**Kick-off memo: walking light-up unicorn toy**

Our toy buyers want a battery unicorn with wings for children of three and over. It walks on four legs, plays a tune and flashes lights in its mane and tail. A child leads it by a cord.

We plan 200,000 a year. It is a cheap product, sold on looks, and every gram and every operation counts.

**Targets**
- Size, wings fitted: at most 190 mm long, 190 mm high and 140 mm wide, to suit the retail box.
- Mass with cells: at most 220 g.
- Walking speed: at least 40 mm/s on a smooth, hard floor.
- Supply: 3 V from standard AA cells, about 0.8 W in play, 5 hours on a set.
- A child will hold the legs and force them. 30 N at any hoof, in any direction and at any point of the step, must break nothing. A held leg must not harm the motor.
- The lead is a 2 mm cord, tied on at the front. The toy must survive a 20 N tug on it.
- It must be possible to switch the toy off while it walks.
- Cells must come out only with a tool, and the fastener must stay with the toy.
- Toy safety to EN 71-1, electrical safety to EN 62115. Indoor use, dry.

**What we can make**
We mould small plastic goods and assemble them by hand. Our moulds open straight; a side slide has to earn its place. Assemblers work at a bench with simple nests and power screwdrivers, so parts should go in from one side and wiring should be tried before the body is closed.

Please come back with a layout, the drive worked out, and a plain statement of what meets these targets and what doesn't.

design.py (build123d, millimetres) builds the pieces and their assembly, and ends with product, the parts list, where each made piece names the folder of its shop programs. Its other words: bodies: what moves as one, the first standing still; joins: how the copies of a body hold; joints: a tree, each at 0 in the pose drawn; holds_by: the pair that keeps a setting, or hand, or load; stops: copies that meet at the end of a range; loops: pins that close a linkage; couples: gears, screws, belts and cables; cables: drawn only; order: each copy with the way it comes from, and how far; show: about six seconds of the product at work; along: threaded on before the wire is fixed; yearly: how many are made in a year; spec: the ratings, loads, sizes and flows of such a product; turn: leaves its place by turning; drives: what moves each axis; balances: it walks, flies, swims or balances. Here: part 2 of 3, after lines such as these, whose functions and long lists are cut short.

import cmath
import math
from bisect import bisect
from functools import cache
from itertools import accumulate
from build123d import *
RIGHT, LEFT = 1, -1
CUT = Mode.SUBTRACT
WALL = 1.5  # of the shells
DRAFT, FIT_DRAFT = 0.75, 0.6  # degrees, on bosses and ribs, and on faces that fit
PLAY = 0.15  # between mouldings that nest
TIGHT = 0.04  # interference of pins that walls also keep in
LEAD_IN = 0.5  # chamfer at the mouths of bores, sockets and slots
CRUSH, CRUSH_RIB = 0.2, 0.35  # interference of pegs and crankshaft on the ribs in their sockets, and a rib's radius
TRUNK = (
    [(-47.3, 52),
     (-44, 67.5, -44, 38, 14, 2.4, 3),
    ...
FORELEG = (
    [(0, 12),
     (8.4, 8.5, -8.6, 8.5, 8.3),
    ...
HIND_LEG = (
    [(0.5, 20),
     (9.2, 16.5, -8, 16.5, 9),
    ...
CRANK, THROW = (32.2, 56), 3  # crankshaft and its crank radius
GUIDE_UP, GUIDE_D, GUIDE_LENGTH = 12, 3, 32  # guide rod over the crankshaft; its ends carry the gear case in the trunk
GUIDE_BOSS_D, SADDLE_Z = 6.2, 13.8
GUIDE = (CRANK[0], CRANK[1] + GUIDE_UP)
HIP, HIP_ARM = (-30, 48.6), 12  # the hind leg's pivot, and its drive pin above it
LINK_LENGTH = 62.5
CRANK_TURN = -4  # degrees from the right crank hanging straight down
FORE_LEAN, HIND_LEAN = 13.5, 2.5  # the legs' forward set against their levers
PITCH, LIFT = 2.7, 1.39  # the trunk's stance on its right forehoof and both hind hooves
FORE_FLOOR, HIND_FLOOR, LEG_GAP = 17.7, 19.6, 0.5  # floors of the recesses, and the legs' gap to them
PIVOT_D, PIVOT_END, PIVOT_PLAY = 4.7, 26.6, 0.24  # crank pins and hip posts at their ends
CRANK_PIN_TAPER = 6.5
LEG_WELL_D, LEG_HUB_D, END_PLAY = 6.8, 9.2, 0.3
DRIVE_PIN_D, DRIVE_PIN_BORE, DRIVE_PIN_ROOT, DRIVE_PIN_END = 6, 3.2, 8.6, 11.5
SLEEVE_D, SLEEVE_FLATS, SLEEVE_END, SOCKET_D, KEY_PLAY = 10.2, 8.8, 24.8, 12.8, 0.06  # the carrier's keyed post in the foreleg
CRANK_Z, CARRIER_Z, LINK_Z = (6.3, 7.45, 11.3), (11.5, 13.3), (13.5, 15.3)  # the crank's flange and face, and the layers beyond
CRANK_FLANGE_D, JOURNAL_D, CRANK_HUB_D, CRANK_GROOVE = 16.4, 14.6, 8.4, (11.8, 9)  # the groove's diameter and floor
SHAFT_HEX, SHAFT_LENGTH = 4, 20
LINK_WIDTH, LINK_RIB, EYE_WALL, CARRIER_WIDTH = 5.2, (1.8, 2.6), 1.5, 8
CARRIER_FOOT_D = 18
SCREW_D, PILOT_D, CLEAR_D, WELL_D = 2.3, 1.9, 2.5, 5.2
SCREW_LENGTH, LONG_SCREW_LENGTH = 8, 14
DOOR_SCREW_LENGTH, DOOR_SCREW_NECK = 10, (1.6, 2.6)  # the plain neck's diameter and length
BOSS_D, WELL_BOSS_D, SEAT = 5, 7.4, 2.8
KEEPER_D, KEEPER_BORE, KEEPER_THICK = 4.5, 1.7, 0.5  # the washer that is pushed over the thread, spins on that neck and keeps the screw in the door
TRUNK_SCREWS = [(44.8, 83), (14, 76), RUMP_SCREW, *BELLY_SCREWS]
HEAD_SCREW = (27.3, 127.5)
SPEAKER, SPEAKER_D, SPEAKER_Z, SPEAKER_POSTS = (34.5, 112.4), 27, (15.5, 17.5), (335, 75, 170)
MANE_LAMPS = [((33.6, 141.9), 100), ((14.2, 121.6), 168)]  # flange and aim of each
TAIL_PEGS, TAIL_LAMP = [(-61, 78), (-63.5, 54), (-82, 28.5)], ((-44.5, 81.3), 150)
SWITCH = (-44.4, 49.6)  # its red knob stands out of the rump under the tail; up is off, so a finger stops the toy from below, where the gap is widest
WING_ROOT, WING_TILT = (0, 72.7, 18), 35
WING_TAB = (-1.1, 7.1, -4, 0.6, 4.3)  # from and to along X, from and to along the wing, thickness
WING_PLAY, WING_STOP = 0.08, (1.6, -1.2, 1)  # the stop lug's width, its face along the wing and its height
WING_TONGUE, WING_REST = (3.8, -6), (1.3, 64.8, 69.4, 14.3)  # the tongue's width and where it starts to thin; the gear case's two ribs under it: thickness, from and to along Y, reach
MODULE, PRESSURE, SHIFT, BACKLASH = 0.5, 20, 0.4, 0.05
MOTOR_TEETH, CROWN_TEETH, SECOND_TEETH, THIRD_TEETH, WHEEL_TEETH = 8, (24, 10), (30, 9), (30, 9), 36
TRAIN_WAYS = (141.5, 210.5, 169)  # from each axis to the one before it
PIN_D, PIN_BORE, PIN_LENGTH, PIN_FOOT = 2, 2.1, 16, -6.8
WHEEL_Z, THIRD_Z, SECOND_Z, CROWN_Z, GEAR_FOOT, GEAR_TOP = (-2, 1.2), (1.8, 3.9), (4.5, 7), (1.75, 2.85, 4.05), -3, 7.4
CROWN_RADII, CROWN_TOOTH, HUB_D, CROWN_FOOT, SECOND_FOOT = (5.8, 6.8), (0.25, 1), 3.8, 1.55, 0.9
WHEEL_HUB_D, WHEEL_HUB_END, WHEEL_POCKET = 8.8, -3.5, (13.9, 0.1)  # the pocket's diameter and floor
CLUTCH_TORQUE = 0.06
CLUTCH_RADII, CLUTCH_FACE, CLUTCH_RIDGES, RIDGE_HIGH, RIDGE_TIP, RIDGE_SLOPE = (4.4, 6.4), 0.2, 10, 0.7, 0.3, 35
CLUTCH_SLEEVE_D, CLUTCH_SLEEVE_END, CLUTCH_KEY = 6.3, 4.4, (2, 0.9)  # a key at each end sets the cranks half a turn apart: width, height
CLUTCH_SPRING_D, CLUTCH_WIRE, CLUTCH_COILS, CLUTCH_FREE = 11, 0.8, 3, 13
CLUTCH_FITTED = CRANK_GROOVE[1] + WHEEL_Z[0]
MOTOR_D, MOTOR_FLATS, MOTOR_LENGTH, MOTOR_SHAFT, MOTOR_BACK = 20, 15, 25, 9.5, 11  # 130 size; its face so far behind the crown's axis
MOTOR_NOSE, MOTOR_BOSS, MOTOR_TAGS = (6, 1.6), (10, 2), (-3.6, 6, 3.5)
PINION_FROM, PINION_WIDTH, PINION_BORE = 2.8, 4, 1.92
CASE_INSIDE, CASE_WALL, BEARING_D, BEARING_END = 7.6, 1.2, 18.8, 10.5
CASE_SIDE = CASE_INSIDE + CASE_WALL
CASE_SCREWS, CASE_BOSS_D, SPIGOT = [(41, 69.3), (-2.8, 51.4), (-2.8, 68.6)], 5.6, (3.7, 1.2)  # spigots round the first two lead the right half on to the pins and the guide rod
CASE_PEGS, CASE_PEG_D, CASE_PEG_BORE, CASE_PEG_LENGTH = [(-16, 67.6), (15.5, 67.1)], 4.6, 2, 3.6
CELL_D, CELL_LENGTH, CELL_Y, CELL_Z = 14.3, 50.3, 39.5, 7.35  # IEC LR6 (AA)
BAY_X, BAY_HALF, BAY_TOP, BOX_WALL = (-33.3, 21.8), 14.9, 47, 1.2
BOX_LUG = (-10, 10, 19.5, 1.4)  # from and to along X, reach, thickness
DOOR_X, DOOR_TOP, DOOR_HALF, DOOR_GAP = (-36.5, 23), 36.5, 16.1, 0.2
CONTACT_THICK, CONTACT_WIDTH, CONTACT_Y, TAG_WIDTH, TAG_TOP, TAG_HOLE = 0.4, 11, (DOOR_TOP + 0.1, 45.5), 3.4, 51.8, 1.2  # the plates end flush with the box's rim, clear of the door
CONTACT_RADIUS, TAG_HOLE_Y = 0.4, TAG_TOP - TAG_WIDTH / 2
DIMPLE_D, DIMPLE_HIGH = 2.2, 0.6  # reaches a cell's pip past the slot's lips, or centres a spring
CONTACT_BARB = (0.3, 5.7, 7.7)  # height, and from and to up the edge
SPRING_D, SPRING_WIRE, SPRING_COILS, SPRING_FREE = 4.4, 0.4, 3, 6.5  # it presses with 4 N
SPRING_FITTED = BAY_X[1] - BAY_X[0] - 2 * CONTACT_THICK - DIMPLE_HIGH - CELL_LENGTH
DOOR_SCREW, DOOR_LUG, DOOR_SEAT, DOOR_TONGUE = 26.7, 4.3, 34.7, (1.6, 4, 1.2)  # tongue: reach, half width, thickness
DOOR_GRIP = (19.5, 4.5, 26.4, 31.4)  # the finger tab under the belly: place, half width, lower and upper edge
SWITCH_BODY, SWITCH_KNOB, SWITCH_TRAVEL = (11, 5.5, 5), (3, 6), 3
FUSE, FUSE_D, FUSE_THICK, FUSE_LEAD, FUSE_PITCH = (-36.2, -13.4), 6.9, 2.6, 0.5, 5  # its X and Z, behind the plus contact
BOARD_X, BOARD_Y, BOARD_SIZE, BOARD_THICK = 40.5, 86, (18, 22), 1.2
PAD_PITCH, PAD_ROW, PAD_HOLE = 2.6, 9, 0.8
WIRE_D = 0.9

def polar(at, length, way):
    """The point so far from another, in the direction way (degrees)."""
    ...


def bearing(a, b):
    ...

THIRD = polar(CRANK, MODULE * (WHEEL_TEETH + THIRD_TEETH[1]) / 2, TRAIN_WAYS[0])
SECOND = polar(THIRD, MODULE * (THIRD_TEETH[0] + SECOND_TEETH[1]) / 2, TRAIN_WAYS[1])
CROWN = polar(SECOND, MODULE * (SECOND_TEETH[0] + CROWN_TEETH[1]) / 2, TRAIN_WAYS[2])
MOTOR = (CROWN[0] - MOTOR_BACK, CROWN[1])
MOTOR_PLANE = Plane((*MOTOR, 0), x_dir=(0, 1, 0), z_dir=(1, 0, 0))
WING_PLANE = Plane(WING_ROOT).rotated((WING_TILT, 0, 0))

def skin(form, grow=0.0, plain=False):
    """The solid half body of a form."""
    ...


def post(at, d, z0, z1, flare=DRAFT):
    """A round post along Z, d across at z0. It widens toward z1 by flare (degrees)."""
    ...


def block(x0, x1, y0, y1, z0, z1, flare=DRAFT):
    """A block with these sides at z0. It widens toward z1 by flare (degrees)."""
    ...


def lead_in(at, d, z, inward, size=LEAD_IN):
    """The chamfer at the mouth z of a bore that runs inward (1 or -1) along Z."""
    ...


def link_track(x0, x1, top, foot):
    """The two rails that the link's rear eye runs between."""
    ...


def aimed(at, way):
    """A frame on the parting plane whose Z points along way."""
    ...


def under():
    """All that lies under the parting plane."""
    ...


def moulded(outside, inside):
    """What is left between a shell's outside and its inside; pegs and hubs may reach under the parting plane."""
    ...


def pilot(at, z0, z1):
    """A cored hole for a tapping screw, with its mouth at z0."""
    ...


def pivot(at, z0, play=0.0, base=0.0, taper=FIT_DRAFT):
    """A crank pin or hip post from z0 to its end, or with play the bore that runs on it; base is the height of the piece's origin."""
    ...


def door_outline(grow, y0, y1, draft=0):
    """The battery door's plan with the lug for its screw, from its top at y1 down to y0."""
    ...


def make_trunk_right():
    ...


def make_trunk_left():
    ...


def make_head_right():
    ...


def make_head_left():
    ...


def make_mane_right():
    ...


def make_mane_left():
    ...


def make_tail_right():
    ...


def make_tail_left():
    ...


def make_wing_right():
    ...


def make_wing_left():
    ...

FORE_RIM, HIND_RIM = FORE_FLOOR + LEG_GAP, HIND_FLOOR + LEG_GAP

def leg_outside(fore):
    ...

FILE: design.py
def sleeve(z0, grow=0.0, base=0.0):
    """The carrier's post with its four flats, from z0 to its end; base is the height of the piece's origin."""
    half, ends = (SLEEVE_FLATS + grow) / 2, (SLEEVE_END - base, z0 - base, FIT_DRAFT)
    return post((0, 0), SLEEVE_D + grow - 0.25, *ends) & block(-half, half, -half, half, *ends)


def drive_pin_stem(link_face):
    """A tube with a coned end, two gussets that end at the link, and the ribs that tie it to hub and thigh."""
    at, end = (0, HIP_ARM), DRIVE_PIN_END - HIND_RIM
    with BuildPart() as stem:
        add(post(at, DRIVE_PIN_D - 0.1, end, 20, FIT_DRAFT))
        chamfer(stem.edges().sort_by(Axis.Z)[0], 0.7)
        add(block(-DRIVE_PIN_ROOT / 2, DRIVE_PIN_ROOT / 2, HIP_ARM - 0.55, HIP_ARM + 0.55, link_face, 20, FIT_DRAFT))
        add([block(-0.5, 0.5, 0, 22, 0.5, 20, FIT_DRAFT), block(-14, 14, HIP_ARM - 0.5, HIP_ARM + 0.5, 0.5, 20, FIT_DRAFT)])
        add(post(at, DRIVE_PIN_BORE, end, 21, -FIT_DRAFT), mode=CUT)
    return stem.part


@cache
def leg_inside(fore):
    """The hollow with the hub, and the foreleg's keyed socket or the hind leg's hollow drive pin on its crossed ribs."""
    rim = FORE_RIM if fore else HIND_RIM
    link_face = LINK_Z[1] + 0.2 - rim
    with BuildPart() as room:
        add(skin(FORELEG if fore else HIND_LEG, -WALL))
        add(under())
        if fore:
            add(post((0, 0), SOCKET_D, link_face, 20), mode=CUT)
            add(sleeve(LINK_Z[0], KEY_PLAY, rim).rotate(Axis.Z, -FORE_LEAN))
        else:
            lever = Plane.XY.rotated((0, 0, -HIND_LEAN))
            add([post((0, 0), LEG_HUB_D, END_PLAY - LEG_GAP, 20), lever * drive_pin_stem(link_face)], mode=CUT)
            add(lead_in((0, 0), PIVOT_D + PIVOT_PLAY + 0.15, END_PLAY - LEG_GAP, 1))
        add(pivot((0, 0), LINK_Z[0], PIVOT_PLAY, rim, CRANK_PIN_TAPER if fore else FIT_DRAFT))
    return room.part


def make_foreleg_right():
    return moulded(leg_outside(True), leg_inside(True))


def make_foreleg_left():
    return mirror(make_foreleg_right(), about=Plane.XY)


def make_hind_leg_right():
    return moulded(leg_outside(False), leg_inside(False))


def make_hind_leg_left():
    return mirror(make_hind_leg_right(), about=Plane.XY)


# ---------------------------------------------------------------- gears
def teeth(count):
    """An involute outline with a tooth on +X. Pinions are shifted outward, and wheels inward by as much."""
    shift, addendum = (SHIFT, 0.8) if count < 17 else (-SHIFT, 1)
    pitch, angle = MODULE * count / 2, math.radians(PRESSURE)
    base, tip, root = pitch * math.cos(angle), pitch + MODULE * (addendum + shift), pitch - MODULE * (1.25 - shift)

    def flank(radius, tooth, way):
        roll = math.acos(min(base / radius, 1))
        half = (math.pi / 2 + 2 * shift * math.tan(angle) - BACKLASH / MODULE) / count + math.tan(angle) - angle - math.tan(roll) + roll
        return polar((0, 0), radius, 360 * tooth / count + way * math.degrees(half))

    edges, radii = [], (root, (root + tip) / 2 + 0.1, tip)
    for k in range(count):
        edges += [Edge.make_three_point_arc(*(flank(r, k, way) for r in radii)) for way in (-1, 1)]
        edges += [Edge.make_line(flank(tip, k, -1), flank(tip, k, 1)), Edge.make_line(flank(root, k, 1), flank(root, k + 1, -1))]
    return Face(Wire(edges))


def toothed(count, z0, z1):
    return Solid.extrude(teeth(count).translate((0, 0, z0)), (0, 0, z1 - z0))


def make_motor_pinion():
    with BuildPart() as gear:
        extrude(teeth(MOTOR_TEETH), PINION_WIDTH, dir=(0, 0, 1))
        Hole(PINION_BORE / 2)
        add(lead_in((0, 0), PINION_BORE, 0, 1, 0.15), mode=CUT)
    return gear.part


def make_crown_gear():
    (tips, face, back), (inner, outer), (tip, root) = CROWN_Z, CROWN_RADII, CROWN_TOOTH
    with BuildPart() as gear:
        with BuildSketch(Plane.YZ.offset(inner)):
            Polygon((-tip / 2, tips), (tip / 2, tips), (root / 2, face), (-root / 2, face), align=None)
        tooth = extrude(amount=outer - inner - 0.05, mode=Mode.PRIVATE)
        add(post((0, 0), 2 * outer, face, back, 0))
        with PolarLocations(0, CROWN_TEETH[0]):
            add(tooth)
        add(toothed(CROWN_TEETH[1], back, GEAR_TOP))
        add(post((0, 0), HUB_D, CROWN_FOOT, face))
        Hole(PIN_BORE / 2)
    return gear.part


def make_second_gear():
    with BuildPart() as gear:
        add(toothed(SECOND_TEETH[0], *SECOND_Z))
        add(toothed(SECOND_TEETH[1], SECOND_FOOT, SECOND_Z[0]))
        Hole(PIN_BORE / 2)
    return gear.part


def make_third_gear():
    with BuildPart() as gear:
        add(toothed(THIRD_TEETH[0], *THIRD_Z))
        add(toothed(THIRD_TEETH[1], GEAR_FOOT, THIRD_Z[0]))
        Hole(PIN_BORE / 2)
    return gear.part


def hex_bore():
    """The crankshaft's hexagon, with a rib on every other side that crushes."""
    with BuildSketch() as bore:
        RegularPolygon(SHAFT_HEX / 2, 6, major_radius=False, rotation=30)
        with PolarLocations((SHAFT_HEX - CRUSH) / 2 + CRUSH_RIB, 3, start_angle=60):
            Circle(CRUSH_RIB, mode=CUT)
    return bore.sketch


def ridges(grow=0.0):
    """The clutch's ridges, or grown in length and depth the grooves that they lie in."""
    (inner, outer), run = CLUTCH_RADII, 1 / math.tan(math.radians(RIDGE_SLOPE))
    tip, root, deep = RIDGE_TIP / 2 - grow * run / 4, RIDGE_TIP / 2 + RIDGE_HIGH * run, CLUTCH_FACE - RIDGE_HIGH - grow / 4
    with BuildPart() as ring:
        with BuildSketch(Plane.YZ.offset(inner - grow)):
            Polygon((-tip, deep), (tip, deep), (root, CLUTCH_FACE), (-root, CLUTCH_FACE), align=None)
        ridge = extrude(amount=outer - inner - 0.15 + 2 * grow, mode=Mode.PRIVATE)
        with PolarLocations(0, CLUTCH_RIDGES):
            add(ridge)
    return ring.part


def make_crank_wheel():
    """Turns and slides on the clutch disc's sleeve; only its grooves drive the disc."""
    (pocket, floor), bore = WHEEL_POCKET, CLUTCH_SLEEVE_D + 0.2
    with BuildPart() as gear:
        add(toothed(WHEEL_TEETH, *WHEEL_Z))
        add(post((0, 0), WHEEL_HUB_D, WHEEL_HUB_END, WHEEL_Z[0]))
        add(post((0, 0), pocket, floor, WHEEL_Z[1]), mode=CUT)
        add(ridges(0.2), mode=CUT)
        add([post((0, 0), bore, WHEEL_HUB_END, WHEEL_Z[1], 0), lead_in((0, 0), bore, floor, -1, 0.3)], mode=CUT)
    return gear.part


def make_clutch_disc():
    """Pressed on the crankshaft. The cranks are pressed home against its sleeve, and fit its keys one way only."""
    (wide, high), end, back = CLUTCH_KEY, CLUTCH_SLEEVE_END, WHEEL_Z[1]
    with BuildPart() as disc:
        add([post((0, 0), CLUTCH_SLEEVE_D, back, way * (end + high), -FIT_DRAFT) for way in (1, -1)])
        with BuildSketch(Plane.XY.offset(end), Plane.XY.offset(-end - high)):
            Circle(CLUTCH_SLEEVE_D)
            Rectangle(CLUTCH_SLEEVE_D, wide, align=(Align.MIN, Align.CENTER), mode=CUT)
        extrude(amount=high, mode=CUT)
        add([post((0, 0), 2 * CLUTCH_RADII[1], CLUTCH_FACE, back, 0), ridges()])
        with BuildSketch(Plane.XY.offset(back)):
            add(hex_bore())
        extrude(amount=back + end + high, both=True, taper=-FIT_DRAFT, mode=CUT)
    return disc.part


def coil(d, wire, length):
    with BuildPart() as spring:
        with BuildSketch():
            Circle(d / 2)
            Circle(d / 2 - wire, mode=CUT)
        extrude(amount=length)
    return spring.part


def make_clutch_spring():
    """Seated in the left crank's groove and round the crank wheel's hub."""
    return coil(CLUTCH_SPRING_D, CLUTCH_WIRE, CLUTCH_FITTED)


# ---------------------------------------------------------------- crankshaft and linkage
def make_crankshaft():
    with BuildPart() as shaft:
        with BuildSketch():
            RegularPolygon(SHAFT_HEX / 2, 6, major_radius=False)
        extrude(amount=SHAFT_LENGTH / 2, both=True)
    return shaft.part


def make_crank():
    """Hub, flange, journal and crank pin; the pin hangs on -Y. The flange lies inside the gear case, whose wall takes a pull on the leg."""
    pin, (inner, flange, face), (groove, floor), (wide, high) = (0, -THROW), CRANK_Z, CRANK_GROOVE, CLUTCH_KEY
    with BuildPart() as crank:
        add([post((0, 0), JOURNAL_D, flange, face, -FIT_DRAFT), pivot(pin, face, taper=CRANK_PIN_TAPER)])
        chamfer(crank.edges().sort_by(Axis.Z)[-1], 0.3)
        add(post((0, 0), CRANK_FLANGE_D, inner, flange, 0))
        add(post((0, 0), groove, inner, floor, -DRAFT), mode=CUT)
        add(post((0, 0), CRANK_HUB_D, CLUTCH_SLEEVE_END, floor))
        extrude(hex_bore(), amount=SHAFT_LENGTH / 2 + 0.2, mode=CUT)
        add(lead_in((0, 0), SHAFT_HEX, CLUTCH_SLEEVE_END, 1), mode=CUT)
        add(block(0, CRANK_HUB_D / 2 + 0.3, -wide / 2 - PLAY, wide / 2 + PLAY, CLUTCH_SLEEVE_END + high + PLAY, CLUTCH_SLEEVE_END, 3), mode=CUT)
        add(pilot(pin, PIVOT_END, face), mode=CUT)
    return crank.part


def make_leg_carrier():
    """Rides on the crank pin; its slot slides on the guide rod, and its post carries link and foreleg."""
    foot, top, reach = CARRIER_FOOT_D / 2, CARRIER_WIDTH / 2, GUIDE_UP + THROW
    rise = foot - SLEEVE_D / 2 - 1.1
    lean = math.degrees(math.asin((foot - top) / (reach - rise)))
    with BuildPart() as carrier:
        with BuildSketch(Plane.XY.offset(CARRIER_Z[0])):
            with BuildLine():
                lower = CenterArc((0, rise), foot, 180 - lean, 180 + 2 * lean)
                upper = CenterArc((0, reach), top, lean, 180 - 2 * lean)
                Line(lower @ 1, upper @ 0)
                Line(upper @ 1, lower @ 0)
            make_face()
            with Locations((0, GUIDE_UP)):
                SlotCenterToCenter(2 * THROW + 0.6, GUIDE_D + 0.2, rotation=90, mode=CUT)
        extrude(amount=CARRIER_Z[1] - CARRIER_Z[0])
        add(post((0, 0), SLEEVE_D, CARRIER_Z[1], LINK_Z[1] + 0.2, 0))
        add(sleeve(LINK_Z[1] + 0.2))
        chamfer(carrier.edges().group_by(Axis.Z)[-1], LEAD_IN)
        add(pivot((0, 0), CRANK_Z[2], PIVOT_PLAY, taper=CRANK_PIN_TAPER), mode=CUT)
    return carrier.part


def make_link():
    """From the carrier's post to the hind leg's drive pin; its rear eye slides on the gear case and is coned for the pin, and its rib keeps it from buckling under 160 N."""
    rear, (rib, deep) = (-LINK_LENGTH, 0), LINK_RIB
    with BuildPart() as link:
        with BuildSketch(Plane.XY.offset(LINK_Z[0])) as plan:
            Circle(SLEEVE_D / 2 + EYE_WALL)
            with Locations(rear):
                Circle(DRIVE_PIN_D / 2 + EYE_WALL + 0.1)
            Rectangle(LINK_LENGTH, LINK_WIDTH, align=(Align.MAX, Align.CENTER))
            fillet([v for v in plan.vertices() if abs(abs(v.Y) - LINK_WIDTH / 2) < 0.01], 3)
        extrude(amount=LINK_Z[1] - LINK_Z[0])
        add(post(rear, DRIVE_PIN_D + 2 * EYE_WALL - 0.2, CASE_SIDE + 0.3, LINK_Z[0]))
        add(block(DRIVE_PIN_D / 2 + 0.7 - LINK_LENGTH, -JOURNAL_D / 2 - THROW - 0.6, -rib / 2, rib / 2, LINK_Z[0], LINK_Z[0] - deep, -DRAFT))
        add([post((0, 0), SLEEVE_D + 0.2, 0, 20, 0), post(rear, DRIVE_PIN_D + 0.2, 0, 20, 0)], mode=CUT)
        add(lead_in(rear, DRIVE_PIN_D + 0.2, LINK_Z[1], -1), mode=CUT)
    return link.part


# ---------------------------------------------------------------- gear case
def case_body(grow, top):
    """The room round motor and gears, grown by so much and drawn up to top."""
    back, half = MOTOR[0] - MOTOR_LENGTH - 0.1, MOTOR_D / 2 + 0.1
    wheel, third = MODULE * WHEEL_TEETH / 2 + 0.8, MODULE * THIRD_TEETH[0] / 2 + 0.8
    with BuildPart() as body:
        with BuildSketch() as plan:
            with Locations((back - grow, MOTOR[1])):
                RectangleRounded(CRANK[0] - back + grow, 2 * (half + grow), 0.4 + grow, align=(Align.MIN, Align.CENTER))
            with Locations(CRANK):
                Circle(wheel + grow)
            with Locations((THIRD[0] - third / 2 - grow, CRANK[1])):
                RectangleRounded(CASE_SCREWS[0][0] + 2 - THIRD[0] + third / 2 + 2 * grow, THIRD[1] + third - CRANK[1] + grow, 2 + grow, align=(Align.MIN, Align.MIN))
        extrude(amount=top, taper=FIT_DRAFT)
    return body.part


def case_notches():
    """For the motor's nose, its rear boss and its tags."""
    back, (tag_y, tag_z, _) = MOTOR[0] - MOTOR_LENGTH, MOTOR_TAGS
    return [MOTOR_PLANE * post((0, 0), MOTOR_NOSE[0] + 0.1, 0, 2, 0), MOTOR_PLANE * post((0, 0), MOTOR_BOSS[0] + 0.1, -MOTOR_LENGTH - 3, 1 - MOTOR_LENGTH, 0),
            block(back - 3, back + 1, MOTOR[1] + tag_y - 2, MOTOR[1] + tag_y + 1.4, 0, tag_z + 1.3, -3)]


def wing_rest():
    """Two ribs, cut to the wing's slant, that its tongue bears on when the wing is pressed down."""
    (thick, y0, y1, reach), middle, half = WING_REST, sum(WING_TAB[:2]) / 2, WING_TONGUE[0] / 2
    with BuildPart() as rest:
        add([block(x, x + thick, y0, y1, reach, CASE_SIDE, FIT_DRAFT) for x in (middle - half, middle + half - thick)])
        add(WING_PLANE * block(-5, 10, -20, 0, -WING_PLAY, 10, 0), mode=CUT)
    return rest.part


def case_peg(at):
    with BuildPart() as peg:
        add(post(at, CASE_PEG_D - 0.1, CASE_SIDE + CASE_PEG_LENGTH, CASE_SIDE))
        chamfer(peg.edges().sort_by(Axis.Z)[-1], LEAD_IN)
        add(post(at, CASE_PEG_BORE, CASE_SIDE, CASE_SIDE + CASE_PEG_LENGTH), mode=CUT)
    return peg.part


def case_half(side):
    pins, (spigot, spigot_high), boss_from = (CROWN, SECOND, THIRD), SPIGOT, 5
    with BuildPart() as case:
        add(case_body(CASE_WALL, CASE_SIDE))
        add(case_body(0, CASE_INSIDE), mode=CUT)
        add(block(MOTOR[0] + 0.2, MOTOR[0] + 1.3, MOTOR[1] - MOTOR_D / 2 - 0.5, MOTOR[1] + MOTOR_D / 2 + 0.5, 0, CASE_INSIDE, FIT_DRAFT))
        add(case_notches(), mode=CUT)
        add([post(at, CASE_BOSS_D, 0, CASE_INSIDE) for at in CASE_SCREWS])
        add([post(CRANK, BEARING_D, BEARING_END, CASE_SIDE), post(GUIDE, GUIDE_BOSS_D, CRANK_Z[2], CASE_SIDE), post(GUIDE, GUIDE_BOSS_D, boss_from, CASE_INSIDE)])
        add([wing_rest(), *map(case_peg, CASE_PEGS)])
        if side == RIGHT:
            add([post(at, PIN_D + 2.2, PIN_FOOT + PIN_LENGTH + 1.3, CASE_SIDE) for at in pins])
            add([post(SECOND, PIN_D + 2.2, SECOND_Z[1] + PLAY, CASE_INSIDE), post(polar(THIRD, 2.6, TRAIN_WAYS[1] - 180), 2, THIRD_Z[1] + PLAY, CASE_INSIDE)])  # thrust pads
            add(post(polar(CROWN, CROWN_RADII[0], 180), 2, CROWN_Z[2] + 0.1, CASE_INSIDE))  # holds the crown in mesh
            add(link_track(HIP[0] - 1.8, HIP[0] + 5, LINK_Z[0] - 0.5, CASE_SIDE))
            add([post(at, PIN_D + 0.06, 0, PIN_FOOT + PIN_LENGTH + 0.3, 0) for at in pins], mode=CUT)
            add([lead_in(at, PIN_D + 0.06, SECOND_Z[1] + PLAY if at == SECOND else CASE_INSIDE, 1, 0.35) for at in pins], mode=CUT)
            add([post(at, CLEAR_D, CASE_SIDE, 0, FIT_DRAFT) for at in CASE_SCREWS], mode=CUT)
            add([post(at, spigot + 2 * PLAY, 0, spigot_high + 0.2, 0) for at in CASE_SCREWS[:2]], mode=CUT)
        else:
            add([post(at, PIN_D + 2.8, z, CASE_INSIDE) for at, z in zip(pins, (CROWN_FOOT, 0.2 - SECOND_FOOT, 0.2 - GEAR_FOOT))])
            add(block(CROWN[0] + HUB_D / 2 + 0.3, CROWN[0] + 4.6, CROWN[1] - 0.6, CROWN[1] + 0.6, PLAY - CROWN_Z[1], CASE_INSIDE, FIT_DRAFT))  # the crown's rest
            for at in CASE_SCREWS[:2]:
                add([post(at, spigot, 0, 0.3 - spigot_high, 0), post(at, spigot, 0.3 - spigot_high, -spigot_high, -45)])
            add([post(at, PIN_D - TIGHT, -SECOND_FOOT, -PIN_FOOT, 0) for at in pins], mode=CUT)
            add([pilot(at, -spigot_high, CASE_INSIDE) for at in CASE_SCREWS], mode=CUT)
        add([post(CRANK, JOURNAL_D + 0.2, CASE_INSIDE, BEARING_END, -FIT_DRAFT), lead_in(CRANK, JOURNAL_D + 0.2, CASE_INSIDE, 1, 0.2)], mode=CUT)
        add([post(GUIDE, GUIDE_D - TIGHT, 0, CRANK_Z[2], 0), lead_in(GUIDE, GUIDE_D, boss_from, 1)], mode=CUT)
    return case.part


def make_gear_case_right():
    return case_half(RIGHT)


def make_gear_case_left():
    return mirror(case_half(LEFT), about=Plane.XY)


# ---------------------------------------------------------------- battery box, door and contacts
UPWARD = Plane.XZ.reverse()  # a sketch's X is forward, its Y to the left and its Z up


def bay_body(grow):
    """The cells' room, grown by so much."""
    with BuildPart() as body:
        with BuildSketch(UPWARD.offset(DOOR_TOP + 0.1)), Locations((sum(BAY_X) / 2, 0)):
            Rectangle(BAY_X[1] - BAY_X[0] + 2 * grow, 2 * (BAY_HALF + grow))
        extrude(amount=BAY_TOP + grow - DOOR_TOP - 0.1, taper=FIT_DRAFT)
        fillet(body.edges().filter_by(Axis.X).group_by(Axis.Y)[-1], 3 + grow)
    return body.part


def tag_slots():
    return [UPWARD * block(BAY_X[0], BAY_X[0] + 1.1, z - TAG_WIDTH / 2 - 0.2, z + TAG_WIDTH / 2 + 0.2, TAG_TOP, DOOR_TOP, FIT_DRAFT) for z in (CELL_Z, -CELL_Z)]


def make_battery_box():
    """Holds two AA cells side by side; the contacts wedge into T-slots and their barbs bite into the sides."""
    rim, (lug0, lug1, lug_reach, lug_thick) = DOOR_TOP + 0.1, BOX_LUG
    slots = [(BAY_X[0], z, CONTACT_WIDTH) for z in (CELL_Z, -CELL_Z)] + [(BAY_X[1] - CONTACT_THICK, 0, 2 * CELL_Z + CONTACT_WIDTH)]
    with BuildPart() as box:
        add(bay_body(BOX_WALL))
        add(UPWARD * block(lug0, lug1, -lug_reach, lug_reach, rim, rim + lug_thick, 0))
        add(UPWARD * post((DOOR_SCREW, 0), BOSS_D, rim, rim + SCREW_LENGTH, -DRAFT))
        add(UPWARD * block(BAY_X[1] + 0.5, DOOR_SCREW, -0.7, 0.7, rim, rim + SCREW_LENGTH - 1, -DRAFT))
        add(bay_body(0) & UPWARD * block(BAY_X[0] + 1.5, BAY_X[1] - 1.5, -20, 20, rim, 50, -FIT_DRAFT), mode=CUT)
        add([UPWARD * block(BAY_X[0] + 0.2, BAY_X[1] - 0.2, z - 4.3, z + 4.3, rim, BAY_TOP - 0.3, -FIT_DRAFT) for z in (CELL_Z, -CELL_Z)], mode=CUT)
        add([UPWARD * block(x + TIGHT, x + CONTACT_THICK - TIGHT, z - wide / 2 - 0.1, z + wide / 2 + 0.1, CONTACT_Y[1], rim, FIT_DRAFT) for x, z, wide in slots], mode=CUT)
        add([*tag_slots(), UPWARD * pilot((DOOR_SCREW, 0), rim + SCREW_LENGTH, rim)], mode=CUT)
    return box.part


def make_battery_door():
    """The belly's own skin with a rim, a tongue behind, a screw in front and a finger tab."""
    (reach, half, thick), (grip, grip_half, grip_low, grip_high) = DOOR_TONGUE, DOOR_GRIP
    right = block(-60, 60, 20, 40, 0, 30, 0)
    tray = UPWARD * block(DOOR_X[0] + BOX_WALL, DOOR_X[1] - BOX_WALL, -BAY_HALF, BAY_HALF, DOOR_TOP + 0.01, 25, -1)
    with BuildPart() as door:
        add(door_outline(0, 25, DOOR_TOP, 1) & right)
        add(skin(TRUNK), mode=Mode.INTERSECT)
        add(skin(TRUNK, -WALL) & tray, mode=CUT)
        mirror(about=Plane.XY)
        add(UPWARD * block(DOOR_X[0] - reach, DOOR_X[0] + 0.6, -half, half, DOOR_TOP - thick, DOOR_TOP, 0))
        add(UPWARD * block(grip - 0.7, grip + 0.7, -grip_half, grip_half, grip_low, grip_high, 2))
        add([UPWARD * post((DOOR_SCREW, 0), WELL_D, DOOR_SEAT, 25), UPWARD * post((DOOR_SCREW, 0), CLEAR_D, 25, 40, 0)], mode=CUT)
        add(UPWARD * post((DOOR_SCREW, 0), KEEPER_D + 0.2, DOOR_TOP + 0.1 - KEEPER_THICK, 40), mode=CUT)
    return door.part


def contact_outline(width, tag):
    """A plate's corners, with a barb on each edge and with or without a solder tag."""
    (barb, barb_from, barb_to), half, plate = CONTACT_BARB, width / 2, CONTACT_Y[1] - CONTACT_Y[0]
    right = [(half, 0), (half, barb_from), (half + barb, barb_from), (half, barb_to), (half, plate)]
    if tag:
        right += [(TAG_WIDTH / 2, plate), (TAG_WIDTH / 2, TAG_TOP - CONTACT_Y[0])]
    return right + [(-x, y) for x, y in right[::-1]]


def contact_plate(width, dimples, tag=False):
    with BuildPart() as contact:
        with BuildSketch() as plan:
            Polygon(*contact_outline(width, tag), align=None)
            fillet([v for v in plan.vertices() if not CONTACT_BARB[1] - 0.1 < v.Y < CONTACT_BARB[2] + 0.1], CONTACT_RADIUS)
            if tag:
                with Locations((0, TAG_HOLE_Y - CONTACT_Y[0])):
                    Circle(TAG_HOLE / 2, mode=CUT)
        extrude(amount=CONTACT_THICK)
        for z, mode in ((CONTACT_THICK, Mode.ADD), (0, CUT)):
            add([post((x, CELL_Y - CONTACT_Y[0]), DIMPLE_D, z + DIMPLE_HIGH, z, 45) for x in dimples], mode=mode)
    return contact.part


def make_end_contact():
    """A plate behind one cell with a solder tag."""
    return contact_plate(CONTACT_WIDTH, [0], tag=True)


def make_bridge_contact():
    """Joins the two cells in series."""
    return contact_plate(2 * CELL_Z + CONTACT_WIDTH, [CELL_Z, -CELL_Z])

def make_contact_spring():
    return coil(SPRING_D, SPRING_WIRE, SPRING_FITTED)


# The wires' holes in the board; its X is to the toy's right and its Y up
PADS = {name: ((k - 2.5) * PAD_PITCH, row * PAD_ROW) for row, names in (
    (-1, ("supply +", "supply -", "motor +", "motor -", "tail +", "tail -")),
    (1, ("crown +", "crown -", "nape +", "nape -", "speaker +", "speaker -"))) for k, name in enumerate(names)}


def make_board():
    with BuildPart() as board:
        with BuildSketch():
            Rectangle(*BOARD_SIZE)
            with Locations(*PADS.values()):
                Circle(PAD_HOLE / 2, mode=CUT)
        extrude(amount=BOARD_THICK)
    return board.part


# ---------------------------------------------------------------- bought parts
def make_motor():
    (tag_x, tag_y, tag_length), back = MOTOR_TAGS, -MOTOR_LENGTH
    with BuildPart() as motor:
        with BuildSketch():
            Circle(MOTOR_D / 2)
            Rectangle(MOTOR_D + 1, MOTOR_FLATS, mode=Mode.INTERSECT)
        extrude(amount=back)
        add([post((0, 0), MOTOR_NOSE[0], 0, MOTOR_NOSE[1], 0), post((0, 0), MOTOR_BOSS[0], back, back - MOTOR_BOSS[1], 0)])
        with Locations((tag_x, tag_y, back), (tag_x, -tag_y, back)):
            Box(0.4, 1.8, tag_length, align=(Align.CENTER, Align.CENTER, Align.MAX))
        add(post((0, 0), PIN_D + 0.06, back - 0.1, MOTOR_NOSE[1], 0), mode=CUT)
    return motor.part


def make_motor_shaft():
    with BuildPart() as shaft:
        add(post((0, 0), PIN_D, -MOTOR_LENGTH, MOTOR_SHAFT, 0))
    return shaft.part


def make_pin(d, length):
    with BuildPart() as pin:
        Cylinder(d / 2, length, align=(Align.CENTER, Align.CENTER, Align.MIN))
        chamfer(pin.edges().filter_by(GeomType.CIRCLE), d / 10)
    return pin.part


def make_keeper():
    """Four slits make fingers that spring over the screw's thread."""
    with BuildPart() as washer:
        with BuildSketch():
            Circle(KEEPER_D / 2)
            Circle(KEEPER_BORE / 2, mode=CUT)
            with PolarLocations(KEEPER_BORE / 2, 4):
                SlotOverall(KEEPER_BORE, 0.4, mode=CUT)
        extrude(amount=KEEPER_THICK)
    return washer.part


def make_screw(length, washer=0.0, neck=None):
    """A pan-head tapping screw with a cross recess, with or without a washer formed on its head or a plain neck under it."""
    with BuildPart() as screw:
        with BuildSketch(Plane.XZ):
            flange = [(washer / 2, 0), (washer / 2, 0.5), (2.2, 0.5)] if washer else [(2.2, 0)]
            shank = [(SCREW_D / 2, -neck[1]), (neck[0] / 2, -neck[1]), (neck[0] / 2, 0)] if neck else [(SCREW_D / 2, 0)]
            Polygon((0, -length), (0.25, -length), (SCREW_D / 2, 1.85 - length), *shank, *flange, (2.2, 1.1), (1.45, 1.9), (0, 1.9), align=None)
        revolve(axis=Axis.Z)
        with BuildSketch(Plane.XY.offset(1.9)):
            Rectangle(2.3, 0.5)
            Rectangle(0.5, 2.3)
        extrude(amount=-1.1, mode=CUT)
    return screw.part


def make_cell():
    with BuildPart() as cell:
        Cylinder(CELL_D / 2, CELL_LENGTH - 1.2, align=(Align.CENTER, Align.CENTER, Align.MIN))
        chamfer(cell.edges().filter_by(GeomType.CIRCLE), 0.45)
        Cylinder(2.55, CELL_LENGTH, align=(Align.CENTER, Align.CENTER, Align.MIN))
    return cell.part


def make_fuse():
    """A disc with two leads along X; one is cranked toward Z, and lies across the back of the plus contact's tag."""
    reach, half, tag = -CELL_Z - FUSE[1], FUSE_PITCH / 2, BAY_X[0] - FUSE[0] - FUSE_LEAD / 2
    edge = reach - TAG_WIDTH / 2 - 0.5
    with BuildPart() as fuse:
        with BuildLine():
            FilletPolyline((0, -half, 0), (edge, -half, 0), (edge, -half, tag), (reach + TAG_WIDTH / 2, -half, tag), radius=FUSE_LEAD)
        with BuildSketch(Plane.YZ), Locations((-half, 0)):
            Circle(FUSE_LEAD / 2)
        sweep()
        with Locations((0, half, 0)):
            Cylinder(FUSE_LEAD / 2, reach, rotation=(0, 90, 0), align=(Align.CENTER, Align.CENTER, Align.MIN))
        Cylinder(FUSE_D / 2, FUSE_THICK)
        fillet(fuse.edges().filter_by(GeomType.CIRCLE).sort_by(SortBy.RADIUS)[-2:], 0.8)
    return fuse.part


def make_lamp():
    with BuildPart() as lamp:
        Cylinder(1.5, 5.16, align=(Align.CENTER, Align.CENTER, Align.MIN))
        fillet(lamp.edges().sort_by(Axis.Z)[-1], 1.45)
        Cylinder(1.9, 1, align=(Align.CENTER, Align.CENTER, Align.MIN))
        with Locations((1.25, 0, 0), (-1.25, 0, 0)):
            Box(0.5, 0.5, 4, align=(Align.CENTER, Align.CENTER, Align.MAX))
    return lamp.part


def make_speaker():
    """Its front at z = 0, basket and magnet behind."""
    rim, radius = SPEAKER_Z[1] - SPEAKER_Z[0], SPEAKER_D / 2
    with BuildPart() as speaker:
        with BuildSketch(Plane.XZ):
            Polygon((0, 0.5), (4, 1.3), (radius - 1.5, 0.4), (radius - 1.5, 0), (radius, 0), (radius, rim), (7, rim + 1), (6.5, rim + 3), (0, rim + 3), align=None)
        revolve(axis=Axis.Z)
        with Locations((9.5, 2, rim), (9.5, -2, rim)):
            Box(2.5, 2, 1.2, align=(Align.CENTER, Align.CENTER, Align.MIN))
    return speaker.part


def make_switch():
    """Its face at z = 0, the slide along X, three tags behind."""
    (long, wide, deep), (knob, _) = SWITCH_BODY, SWITCH_KNOB
    with BuildPart() as switch:
        Box(long, wide, deep, align=(Align.CENTER, Align.CENTER, Align.MAX))
        Box(knob + SWITCH_TRAVEL, knob + 0.1, 2, align=(Align.CENTER, Align.CENTER, Align.MAX), mode=CUT)
        with Locations((0, 0, -deep)), GridLocations(3.2, 0, 3, 1):
            Box(0.5, 1.4, 3, align=(Align.CENTER, Align.CENTER, Align.MAX))
    return switch.part


def make_switch_slider():
    knob, reach = SWITCH_KNOB
    with BuildPart() as slider:
        with Locations((0, 0, -1.95)):
            Box(knob, knob, reach + 1.95, align=(Align.CENTER, Align.CENTER, Align.MIN))
        fillet(slider.edges().group_by(Axis.Z)[-1], 0.4)
    return slider.part


STANCE = Pos(0, 0, LIFT) * Plane((0, 0, 0), x_dir=(0, -1, 0), z_dir=(-1, 0, 0)).location * Rot(0, 0, PITCH)
CRANK_PINS = {side: polar(CRANK, THROW, CRANK_TURN - 90 * side) for side in (RIGHT, LEFT)}
SWING = {side: bearing(pin, GUIDE) - 90 for side, pin in CRANK_PINS.items()}


def lever_way(crank_pin):
    """The direction from the hip to the hind leg's drive pin."""
    span = math.dist(HIP, crank_pin)
    return bearing(HIP, crank_pin) + math.degrees(math.acos((span**2 + HIP_ARM**2 - LINK_LENGTH**2) / (2 * span * HIP_ARM)))


def drive_pin(side):
    return polar(HIP, HIP_ARM, lever_way(CRANK_PINS[side]))


def hip_range(side):
    swings = [lever_way(CRANK_PINS[side]) - lever_way(polar(CRANK, THROW, turn)) for turn in range(360)]
    return [math.floor(min(swings)), math.ceil(max(swings))]


def meshed(turn, way, count, other):
    """The turn of a gear of other teeth that lies toward way from one of count teeth."""
    return way + 180 + (0.5 + (way - turn) * count / 360) * 360 / other


THIRD_TURN = meshed(CRANK_TURN, TRAIN_WAYS[0], WHEEL_TEETH, THIRD_TEETH[1])
SECOND_TURN = meshed(THIRD_TURN, TRAIN_WAYS[1], THIRD_TEETH[0], SECOND_TEETH[1])
CROWN_TURN = meshed(SECOND_TURN, TRAIN_WAYS[2], SECOND_TEETH[0], CROWN_TEETH[1])
PINION_TURN = 90 - (0.5 + (180 - CROWN_TURN) * CROWN_TEETH[0] / 360) * 360 / MOTOR_TEETH
BOARD_PLANE = Plane((BOARD_X, BOARD_Y, 0), x_dir=(0, 0, 1), z_dir=(-1, 0, 0))
SWITCH_PLANE = Plane((*SWITCH, 0), x_dir=(0, 1, 0), z_dir=(-1, 0, 0))
FUSE_PLANE = Plane((FUSE[0], TAG_HOLE_Y - (TAG_HOLE + FUSE_LEAD + FUSE_PITCH) / 2, FUSE[1]), x_dir=(0, 0, 1), z_dir=(1, 0, 0))
SPEAKER_PLANE = Plane((*SPEAKER, -SPEAKER_Z[1])).rotated((0, 0, -90))
LAMP_PLANES = [aimed(at, way).offset(-0.5) for at, way in (*MANE_LAMPS, TAIL_LAMP)]


def place(at=(0, 0), z=0, turn=0, side=RIGHT):
    """A place in the side view; for the left side the piece is turned over about its own X."""
    return STANCE * Pos(*at, z) * Rot(0, 0, turn) * Rot(0 if side == RIGHT else 180, 0, 0)


def on(plane):
    return STANCE * plane.location


def lengthwise(x, y, z, way):
    """A place whose Z points forward (1) or back (-1) and whose Y points up."""
    return on(Plane((x, y, z), x_dir=(0, 0, -way), z_dir=(way, 0, 0)))


if __name__ == "__main__":
    crank, carrier, link, gear_pin, lamp, cell = make_crank(), make_leg_carrier(), make_link(), make_pin(PIN_D, PIN_LENGTH), make_lamp(), make_cell()
    screw, long_screw, leg_screw = make_screw(SCREW_LENGTH), make_screw(LONG_SCREW_LENGTH), make_screw(SCREW_LENGTH, washer=6.2)
    end_contact, spring = make_end_contact(), make_contact_spring()
    rear_plate, front_plate = BAY_X[0] + CONTACT_THICK, BAY_X[1] - CONTACT_THICK
    left_wing = Plane((WING_ROOT[0], WING_ROOT[1], -WING_ROOT[2])).rotated((-WING_TILT, 0, 0))
    assembly = Compound(children=[
        place() * make_trunk_left(),  # Trunk left-1
        place() * make_trunk_right(),  # Trunk right-1
        place() * make_head_left(),  # Head left-1
        place() * make_head_right(),  # Head right-1
        place() * make_mane_left(),  # Mane left-1
        place() * make_mane_right(),  # Mane right-1
        place() * make_tail_left(),  # Tail left-1
        place() * make_tail_right(),  # Tail right-1
        on(left_wing) * make_wing_left(),  # Wing left-1
        on(WING_PLANE) * make_wing_right(),  # Wing right-1
        place(CRANK_PINS[RIGHT], FORE_RIM, SWING[RIGHT] + FORE_LEAN) * make_foreleg_right(),  # Foreleg right-1
        place(CRANK_PINS[LEFT], -FORE_RIM, SWING[LEFT] + FORE_LEAN) * make_foreleg_left(),  # Foreleg left-1
        place(HIP, HIND_RIM, bearing(HIP, drive_pin(RIGHT)) - 90 + HIND_LEAN) * make_hind_leg_right(),  # Hind leg right-1
        place(HIP, -HIND_RIM, bearing(HIP, drive_pin(LEFT)) - 90 + HIND_LEAN) * make_hind_leg_left(),  # Hind leg left-1
        place() * make_gear_case_left(),  # Gear case left-1
        place() * make_gear_case_right(),  # Gear case right-1
        on(MOTOR_PLANE) * make_motor(),  # Motor-1
        on(MOTOR_PLANE) * make_motor_shaft(),  # Motor shaft-1
        on(MOTOR_PLANE.offset(PINION_FROM)) * Rot(0, 0, PINION_TURN) * make_motor_pinion(),  # Motor pinion-1
        place(CROWN, 0, CROWN_TURN) * make_crown_gear(),  # Crown gear-1
        place(SECOND, 0, SECOND_TURN) * make_second_gear(),  # Second gear-1
        place(THIRD, 0, THIRD_TURN) * make_third_gear(),  # Third gear-1
        place(CRANK, 0, CRANK_TURN) * make_crank_wheel(),  # Crank wheel-1
        place(CRANK, 0, CRANK_TURN) * make_clutch_disc(),  # Clutch disc-1
        place(CRANK, -CRANK_GROOVE[1]) * make_clutch_spring(),  # Clutch spring-1
        place(CRANK, 0, CRANK_TURN + 30) * make_crankshaft(),  # Crankshaft-1
        *[place(at, PIN_FOOT) * gear_pin for at in (CROWN, SECOND, THIRD)],  # Gear pin
        place(GUIDE, -GUIDE_LENGTH / 2) * make_pin(GUIDE_D, GUIDE_LENGTH),  # Guide rod-1
        *[place(CRANK, 0, CRANK_TURN, side) * crank for side in (RIGHT, LEFT)],  # Crank
        *[place(CRANK_PINS[side], 0, SWING[side] + 90 - 90 * side, side) * carrier for side in (RIGHT, LEFT)],  # Leg carrier
        *[place(CRANK_PINS[side], 0, bearing(drive_pin(side), CRANK_PINS[side]), side) * link for side in (RIGHT, LEFT)],  # Link
        *[place(at, CASE_SIDE) * long_screw for at in CASE_SCREWS],  # Case screw
        *[place(at, SEAT) * screw for at in TRUNK_SCREWS],  # Screw
        place(HEAD_SCREW, SEAT) * long_screw,  # Head screw-1
        on(Plane((DOOR_SCREW, DOOR_SEAT, 0), z_dir=(0, -1, 0))) * make_screw(DOOR_SCREW_LENGTH, neck=DOOR_SCREW_NECK),  # Door screw-1
        *[place(at, side * PIVOT_END, 0, side) * leg_screw for side in (RIGHT, LEFT) for at in (CRANK_PINS[side], HIP)],  # Leg screw
        place() * make_battery_box(),  # Battery box-1
        place() * make_battery_door(),  # Battery door-1
        on(Plane((DOOR_SCREW, DOOR_TOP + 0.1, 0), z_dir=(0, -1, 0))) * make_keeper(),  # Screw keeper-1
        *[lengthwise(BAY_X[0], CONTACT_Y[0], z, 1) * end_contact for z in (CELL_Z, -CELL_Z)],  # End contact
        lengthwise(BAY_X[1], CONTACT_Y[0], 0, -1) * make_bridge_contact(),  # Bridge contact-1
        lengthwise(rear_plate, CELL_Y, CELL_Z, 1) * spring,  # Contact spring-1
        lengthwise(front_plate, CELL_Y, -CELL_Z, -1) * spring,  # Contact spring-2
        lengthwise(rear_plate + SPRING_FITTED, CELL_Y, CELL_Z, 1) * cell,  # Cell-1
        lengthwise(front_plate - SPRING_FITTED, CELL_Y, -CELL_Z, -1) * cell,  # Cell-2
        on(FUSE_PLANE) * make_fuse(),  # Fuse-1
        on(SWITCH_PLANE) * make_switch(),  # Switch-1
        on(SWITCH_PLANE) * Pos(SWITCH_TRAVEL / 2, 0, 0) * make_switch_slider(),  # Switch slider-1
        on(BOARD_PLANE) * make_board(),  # Board-1
        on(SPEAKER_PLANE) * make_speaker(),  # Speaker-1
        *[on(plane) * lamp for plane in LAMP_PLANES],  # Red lamp
    ])

# ---------------------------------------------------------------- the product
def point(x, y, z=0):
    return [round(v, 3) for v in (STANCE * Pos(x, y, z)).position]


def way(x, y, z=0):
    return [round(v, 5) for v in (STANCE * Pos(x, y, z)).position - STANCE.position]


def wire(colour, *points):
    """A hook-up wire along these points of the side view."""
    spots = [Vector(p) for p in points]
    ahead = [(b - a).normalized() for a, b in zip(spots, spots[1:])]
    ways = [ahead[0], *((a + b).normalized() for a, b in zip(ahead, ahead[1:])), ahead[-1]]
    return {"d": WIRE_D, "finish": colour + " plastic", "through": [["trunk", point(*p), way(*w)] for p, w in zip(spots, ways)]}


def pad(name, off=0.0):
    return BOARD_X - BOARD_THICK - off, BOARD_Y + PADS[name][1], PADS[name][0]


def lead(lamp, pole, off=0.0):
    return tuple(LAMP_PLANES[lamp].from_local_coords((-1.25 * pole, 0, -4 - off)))


def lane_z(name):
    return -6.5 + 1.1 * list(PADS).index(name)


def lane(name):
    """Over the gear case, under the wire ribs and the back's screw boss to the board, each wire in a lane of its own."""
    z = lane_z(name)
    return (-24, 72.3, z), (13, 72.4, z), (21, 73.8, z), pad(name, 6), pad(name)


def corner(name):
    """Up behind the motor, inboard of the left link's rails, and round the gear case's corner into that lane."""
    z = lane_z(name)
    return (-33.2, 65.5, z), (-32.9, 69.6, z), (-30.2, 72.3, z), *lane(name)


def neck(name):
    """From the board up through the neck."""
    _, y, z = pad(name)
    return pad(name), pad(name, 2), (BOARD_X - 6.5, y + 3, z), (BOARD_X - 7, y + 7, z)


def put(copies, *towards, travel=40):
    return {"put": copies.split(", "), "from": way(*towards), "travel": travel}


def hinge(name, on_body, moves, at, **more):
    return {"name": name, "type": "hinge", "on": on_body, "moves": moves, "at": point(*at), "axis": way(0, 0, LEFT), **more}


def made(name, material, finish):
    return {name: {"folder": name.lower().replace(" ", "_"), "material": material, "finish": finish}}


PINK, ROSE = "#f23d96 plastic", "#fa1470 translucent plastic"
SIDES = {"right": RIGHT, "left": LEFT}
FROM_RIGHT, FROM_LEFT, FROM_BELOW = (0, 0, RIGHT), (0, 0, LEFT), (0, -1, 0)
TAG_AT = BAY_X[0] + CONTACT_THICK / 2, TAG_HOLE_Y
MOTOR_TAG_AT = MOTOR[0] - MOTOR_LENGTH - MOTOR_TAGS[2], MOTOR[1] + MOTOR_TAGS[0]
FUSE_TAG_AT = tuple(FUSE_PLANE.from_local_coords((-CELL_Z - FUSE[1], FUSE_PITCH / 2, 0)))
SWITCH_TAG_X = SWITCH[0] + SWITCH_BODY[2] + 3
SPEAKER_TAG_AT = SPEAKER[1] - 9.5, 1.2 - SPEAKER_Z[0]
MOTOR_NAME, SWITCH_NAME = "130 size brushed DC motor 3 V 8000 rpm 0.7 A stalled, knurled shaft", "slide switch 11 x 5.5 x 5, 1 A"

product = {
    "name": "Walking light-up unicorn toy",
    "yearly": 200000,
    "pieces": {
        **{k: v for part in ("Trunk", "Head", "Foreleg", "Hind leg") for side in SIDES for k, v in made(f"{part} {side}", "ABS", PINK).items()},
        **{k: v for part in ("Mane", "Tail", "Wing") for side in SIDES for k, v in made(f"{part} {side}", "PP", ROSE).items()},
        **made("Battery box", "ABS", PINK),
        **made("Battery door", "ABS", PINK),
        **made("Gear case left", "PP", "grey plastic"),
        **made("Gear case right", "PP", "grey plastic"),
        **made("Motor pinion", "PA6", "#f0e6c8 plastic"),
        **made("Crown gear", "acetal (POM)", "white plastic"),
        **made("Second gear", "PA6", "#f0e6c8 plastic"),
        **made("Third gear", "acetal (POM)", "white plastic"),
        **made("Crank wheel", "PA6", "#f0e6c8 plastic"),
        **made("Clutch disc", "acetal (POM)", "white plastic"),
        **made("Clutch spring", "spring steel", "steel"),
        **made("Crank", "acetal (POM)", "white plastic"),
        **made("Leg carrier", "PA6", "#30282c plastic"),
        **made("Link", "acetal (POM)", "black plastic"),
        **made("Crankshaft", "steel C45", "steel"),
        **made("End contact", "steel DC01", "nickel"),
        **made("Bridge contact", "steel DC01", "nickel"),
        **made("Contact spring", "spring steel", "nickel"),
        **made("Board", "FR4", "green"),
        "Motor": {"bought": MOTOR_NAME, "finish": "zinc steel", "grams": 16},
        "Motor shaft": {"bought": MOTOR_NAME, "finish": "steel", "grams": 0.8},
        "Gear pin": {"bought": f"ISO2338 {PIN_D}x{PIN_LENGTH}"},
        "Guide rod": {"bought": f"ISO2338 {GUIDE_D}x{GUIDE_LENGTH}"},
        "Screw": {"bought": f"TAPPING {SCREW_D}x{SCREW_LENGTH}", "finish": "nickel"},
        "Case screw": {"bought": f"TAPPING {SCREW_D}x{LONG_SCREW_LENGTH}", "finish": "nickel"},
        "Head screw": {"bought": f"TAPPING {SCREW_D}x{LONG_SCREW_LENGTH}", "finish": "nickel"},
        "Door screw": {"bought": f"captive tapping screw {SCREW_D} x {DOOR_SCREW_LENGTH} with a plain neck", "material": "steel", "finish": "nickel", "grams": 0.35,
                       "threads": [{"male": True, "d": SCREW_D, "pitch": -1, "from": [0, 0, -DOOR_SCREW_NECK[1]], "to": [0, 0, -DOOR_SCREW_LENGTH]}]},
        "Leg screw": {"bought": f"washer head tapping screw {SCREW_D} x {SCREW_LENGTH}", "material": "steel", "finish": "nickel", "grams": 0.4,
                      "threads": [{"male": True, "d": SCREW_D, "pitch": -1, "from": [0, 0, 0], "to": [0, 0, -SCREW_LENGTH]}]},
        "Screw keeper": {"bought": f"nylon retaining washer {KEEPER_BORE} x {KEEPER_D} x {KEEPER_THICK}", "material": "PA6", "finish": "white plastic", "grams": 0.01},
        "Cell": {"bought": "CELL AA", "grams": 23},
        "Fuse": {"bought": "resettable PTC fuse, radial, 16 V, holds 0.75 A, trips at 1.3 A", "finish": "yellow plastic", "grams": 0.3},
        "Switch": {"bought": SWITCH_NAME, "finish": "nickel", "grams": 0.7},
        "Switch slider": {"bought": SWITCH_NAME, "finish": "red plastic", "grams": 0.1},
        "Speaker": {"bought": "speaker 27 mm 8 ohm 0.5 W", "finish": "black plastic", "grams": 4},
        "Red lamp": {"bought": "LED 3", "finish": "red plastic"},
    },
    "bodies": {
        "trunk": ["Trunk left-1", "Trunk right-1"],
        "rotor": ["Motor shaft-1", "Motor pinion-1"],
        "crown gear": ["Crown gear-1"],
        "second gear": ["Second gear-1"],
        "third gear": ["Third gear-1"],
        "crankshaft": ["Crankshaft-1", "Clutch disc-1", "Crank wheel-1", "Clutch spring-1", "Crank-1", "Crank-2", "Leg screw-1", "Leg screw-3"],
        **{f"{side} foreleg": [f"Foreleg {side}-1", f"Leg carrier-{k}"] for k, side in enumerate(SIDES, 1)},
        **{f"{side} link": [f"Link-{k}"] for k, side in enumerate(SIDES, 1)},
        **{f"{side} hind leg": [f"Hind leg {side}-1"] for side in SIDES},
        "slider": ["Switch slider-1"],
    },
    # Screws also hold the halves of trunk and head. Each foreleg is keyed on its carrier, and its screw keeps it on. The crank wheel lies in the clutch disc's ridges.
    "joins": [
        *[[f"{part} left-1", f"{part} right-1", "press"] for part in ("Trunk", "Head", "Mane", "Tail")],
        *[[f"Wing {side}-1", f"Trunk {side}-1", "snap"] for side in SIDES],
        *[[f"Gear pin-{k}", "Gear case left-1", "press"] for k in (1, 2, 3)],
        *[["Guide rod-1", f"Gear case {side}-1", "press"] for side in SIDES],
        *[["Crankshaft-1", copy, "press"] for copy in ("Clutch disc-1", "Crank-1", "Crank-2")],
        ["Motor shaft-1", "Motor pinion-1", "press"],
        *[[copy, "Battery box-1", "press"] for copy in ("End contact-1", "End contact-2", "Bridge contact-1")],
        ["Contact spring-1", "End contact-1", "solder"],
        ["Contact spring-2", "Bridge contact-1", "solder"],
        ["Fuse-1", "End contact-2", "solder"],
        ["Screw keeper-1", "Door screw-1", "snap"],
        ["Speaker-1", "Head left-1", "glue"],
    ],
    # Each foreleg swings 14.5 degrees each way and lifts 6; the hind leg of its side swings against it.
    "joints": [
        hinge("crank", "trunk", "crankshaft", CRANK),
        hinge("third gear", "trunk", "third gear", THIRD),
        hinge("second gear", "trunk", "second gear", SECOND),
        hinge("crown gear", "trunk", "crown gear", CROWN),
        hinge("rotor", "trunk", "rotor", MOTOR, axis=way(-1, 0, 0)),
        *[hinge(f"{name} shoulder", "crankshaft", f"{name} foreleg", (*CRANK_PINS[side], side * LINK_Z[1])) for name, side in SIDES.items()],
        *[hinge(f"{name} link", f"{name} foreleg", f"{name} link", (*CRANK_PINS[side], side * sum(LINK_Z) / 2)) for name, side in SIDES.items()],
        *[hinge(f"{name} hip", "trunk", f"{name} hind leg", (*HIP, side * (HIND_RIM + PIVOT_END) / 2), range=hip_range(side)) for name, side in SIDES.items()],
        {"name": "switch", "type": "slide", "on": "trunk", "moves": "slider", "at": point(*SWITCH), "axis": way(0, -1), "range": [0, SWITCH_TRAVEL], "holds_by": ["Switch slider-1", "Switch-1"]},
    ],
    "stops": [{"joint": "switch", "at": at, "between": ["Switch slider-1", "Switch-1"]} for at in (0, SWITCH_TRAVEL)],
    "loops": [
        *[{"between": [f"{name} foreleg", "trunk"], "type": "slot", "at": point(*GUIDE, side * sum(CARRIER_Z) / 2), "axis": way(0, 0, LEFT), "along": way(*polar((0, 0), 1, 90 + SWING[side]))} for name, side in SIDES.items()],
        *[{"between": [f"{name} link", f"{name} hind leg"], "at": point(*drive_pin(side), side * LINK_Z[0]), "axis": way(0, 0, LEFT)} for name, side in SIDES.items()],
    ],
    "couples": [
        {"follows": "third gear", "drive": "crank", "ratio": -WHEEL_TEETH / THIRD_TEETH[1], "between": ["Third gear-1", "Crank wheel-1"]},
        {"follows": "second gear", "drive": "third gear", "ratio": -THIRD_TEETH[0] / SECOND_TEETH[1], "between": ["Second gear-1", "Third gear-1"]},
        {"follows": "crown gear", "drive": "second gear", "ratio": -SECOND_TEETH[0] / CROWN_TEETH[1], "between": ["Crown gear-1", "Second gear-1"]},
        {"follows": "rotor", "drive": "crown gear", "ratio": CROWN_TEETH[0] / MOTOR_TEETH, "between": ["Motor pinion-1", "Crown gear-1"]},
    ],
    # The motor stalls at 1.3 mN m, and the four stages pass about 65% of it, which is 0.1 N m. The clutch slips before that, so a held leg leaves the motor turning.
    "drives": [{"joint": "crank", "by": ["Motor-1", "Motor shaft-1"], "rated": 0.03, "peak": CLUTCH_TORQUE, "speed": 330}],
    # Supply: one rail, 3 V and 0.8 A at most, from two AA cells in series: plus tag, the 0.75 A fuse that is soldered to it, slide switch, board; minus tag to the board.
    # Motor: 0.17 A running, 0.47 A as the clutch lets go, 0.6 A if jammed; through F1, which holds 0.25 A and trips by 0.5, and switched to minus by Q1, with a freewheel diode and 100 nF; "motor" pair.
    # Speaker: 8 ohm and 0.09 A on average, from the rail, pulsed to minus by Q2, with a freewheel diode; "speaker" pair, up the neck.
    # Lamps: red, which the rose tint passes; 11 mA each, and 4 mA on cells at 1.2 V, from an output of the chip through 47 ohm to minus; "crown" and "nape" pairs up the neck, "tail" pair through the tail's root.
    # There is no sensor, brake or encoder. The slide switch is the stop: it cuts everything. Wires are 0.08 mm2, good for 1.4 A, and are soldered into one harness and tried before the shells close
    "cables": [
        wire("red", FUSE_TAG_AT, (FUSE[0], FUSE_TAG_AT[1] + 0.4, -4), (SWITCH_TAG_X, SWITCH[1] - 3.2, -0.7)),
        wire("red", (SWITCH_TAG_X, SWITCH[1], -0.7), (-36.3, 52.5, -4), (-36.3, 57, -6), (-35, 62, -6.5), *corner("supply +")),
        wire("black", (*TAG_AT, CELL_Z), (-35.2, 52.8, 6), (-36.3, 56.5, 2), (-35.6, 61, -3.6), *corner("supply -")),
        wire("yellow", (*MOTOR_TAG_AT, -MOTOR_TAGS[1]), (-34.4, 60.5, -5.2), *corner("motor +")),
        wire("blue", (*MOTOR_TAG_AT, MOTOR_TAGS[1]), (-34.6, 59.5, 4.4), (-34.1, 62.3, 0), *corner("motor -")),
        *[wire(colour, lead(2, pole), (-36, 77, 1.1 * pole), (-32.8, 73.9, 1.1 * pole), (-28, 72.6, 0.8 * pole - 0.8), *lane(name)) for colour, name, pole in (("green", "tail +", -1), ("white", "tail -", 1))],
        *[wire(colour, *neck(name), (38 + x / 2, 107 - x / 2, 1), (SPEAKER[0] + 2 + x, 105, -8), (SPEAKER[0] + x, *SPEAKER_TAG_AT)) for colour, name, x in (("yellow", "speaker +", 2), ("blue", "speaker -", -2))],
        *[wire(colour, *neck(name), (28, 114, 1.25 * pole), lead(1, pole, 3), lead(1, pole)) for colour, name, pole in (("green", "nape +", -1), ("white", "nape -", 1))],
        *[wire(colour, *neck(name), (33, 120, 1.3 * pole - 3), lead(0, pole, 4), lead(0, pole)) for colour, name, pole in (("red", "crown +", -1), ("white", "crown -", 1))],
    ],
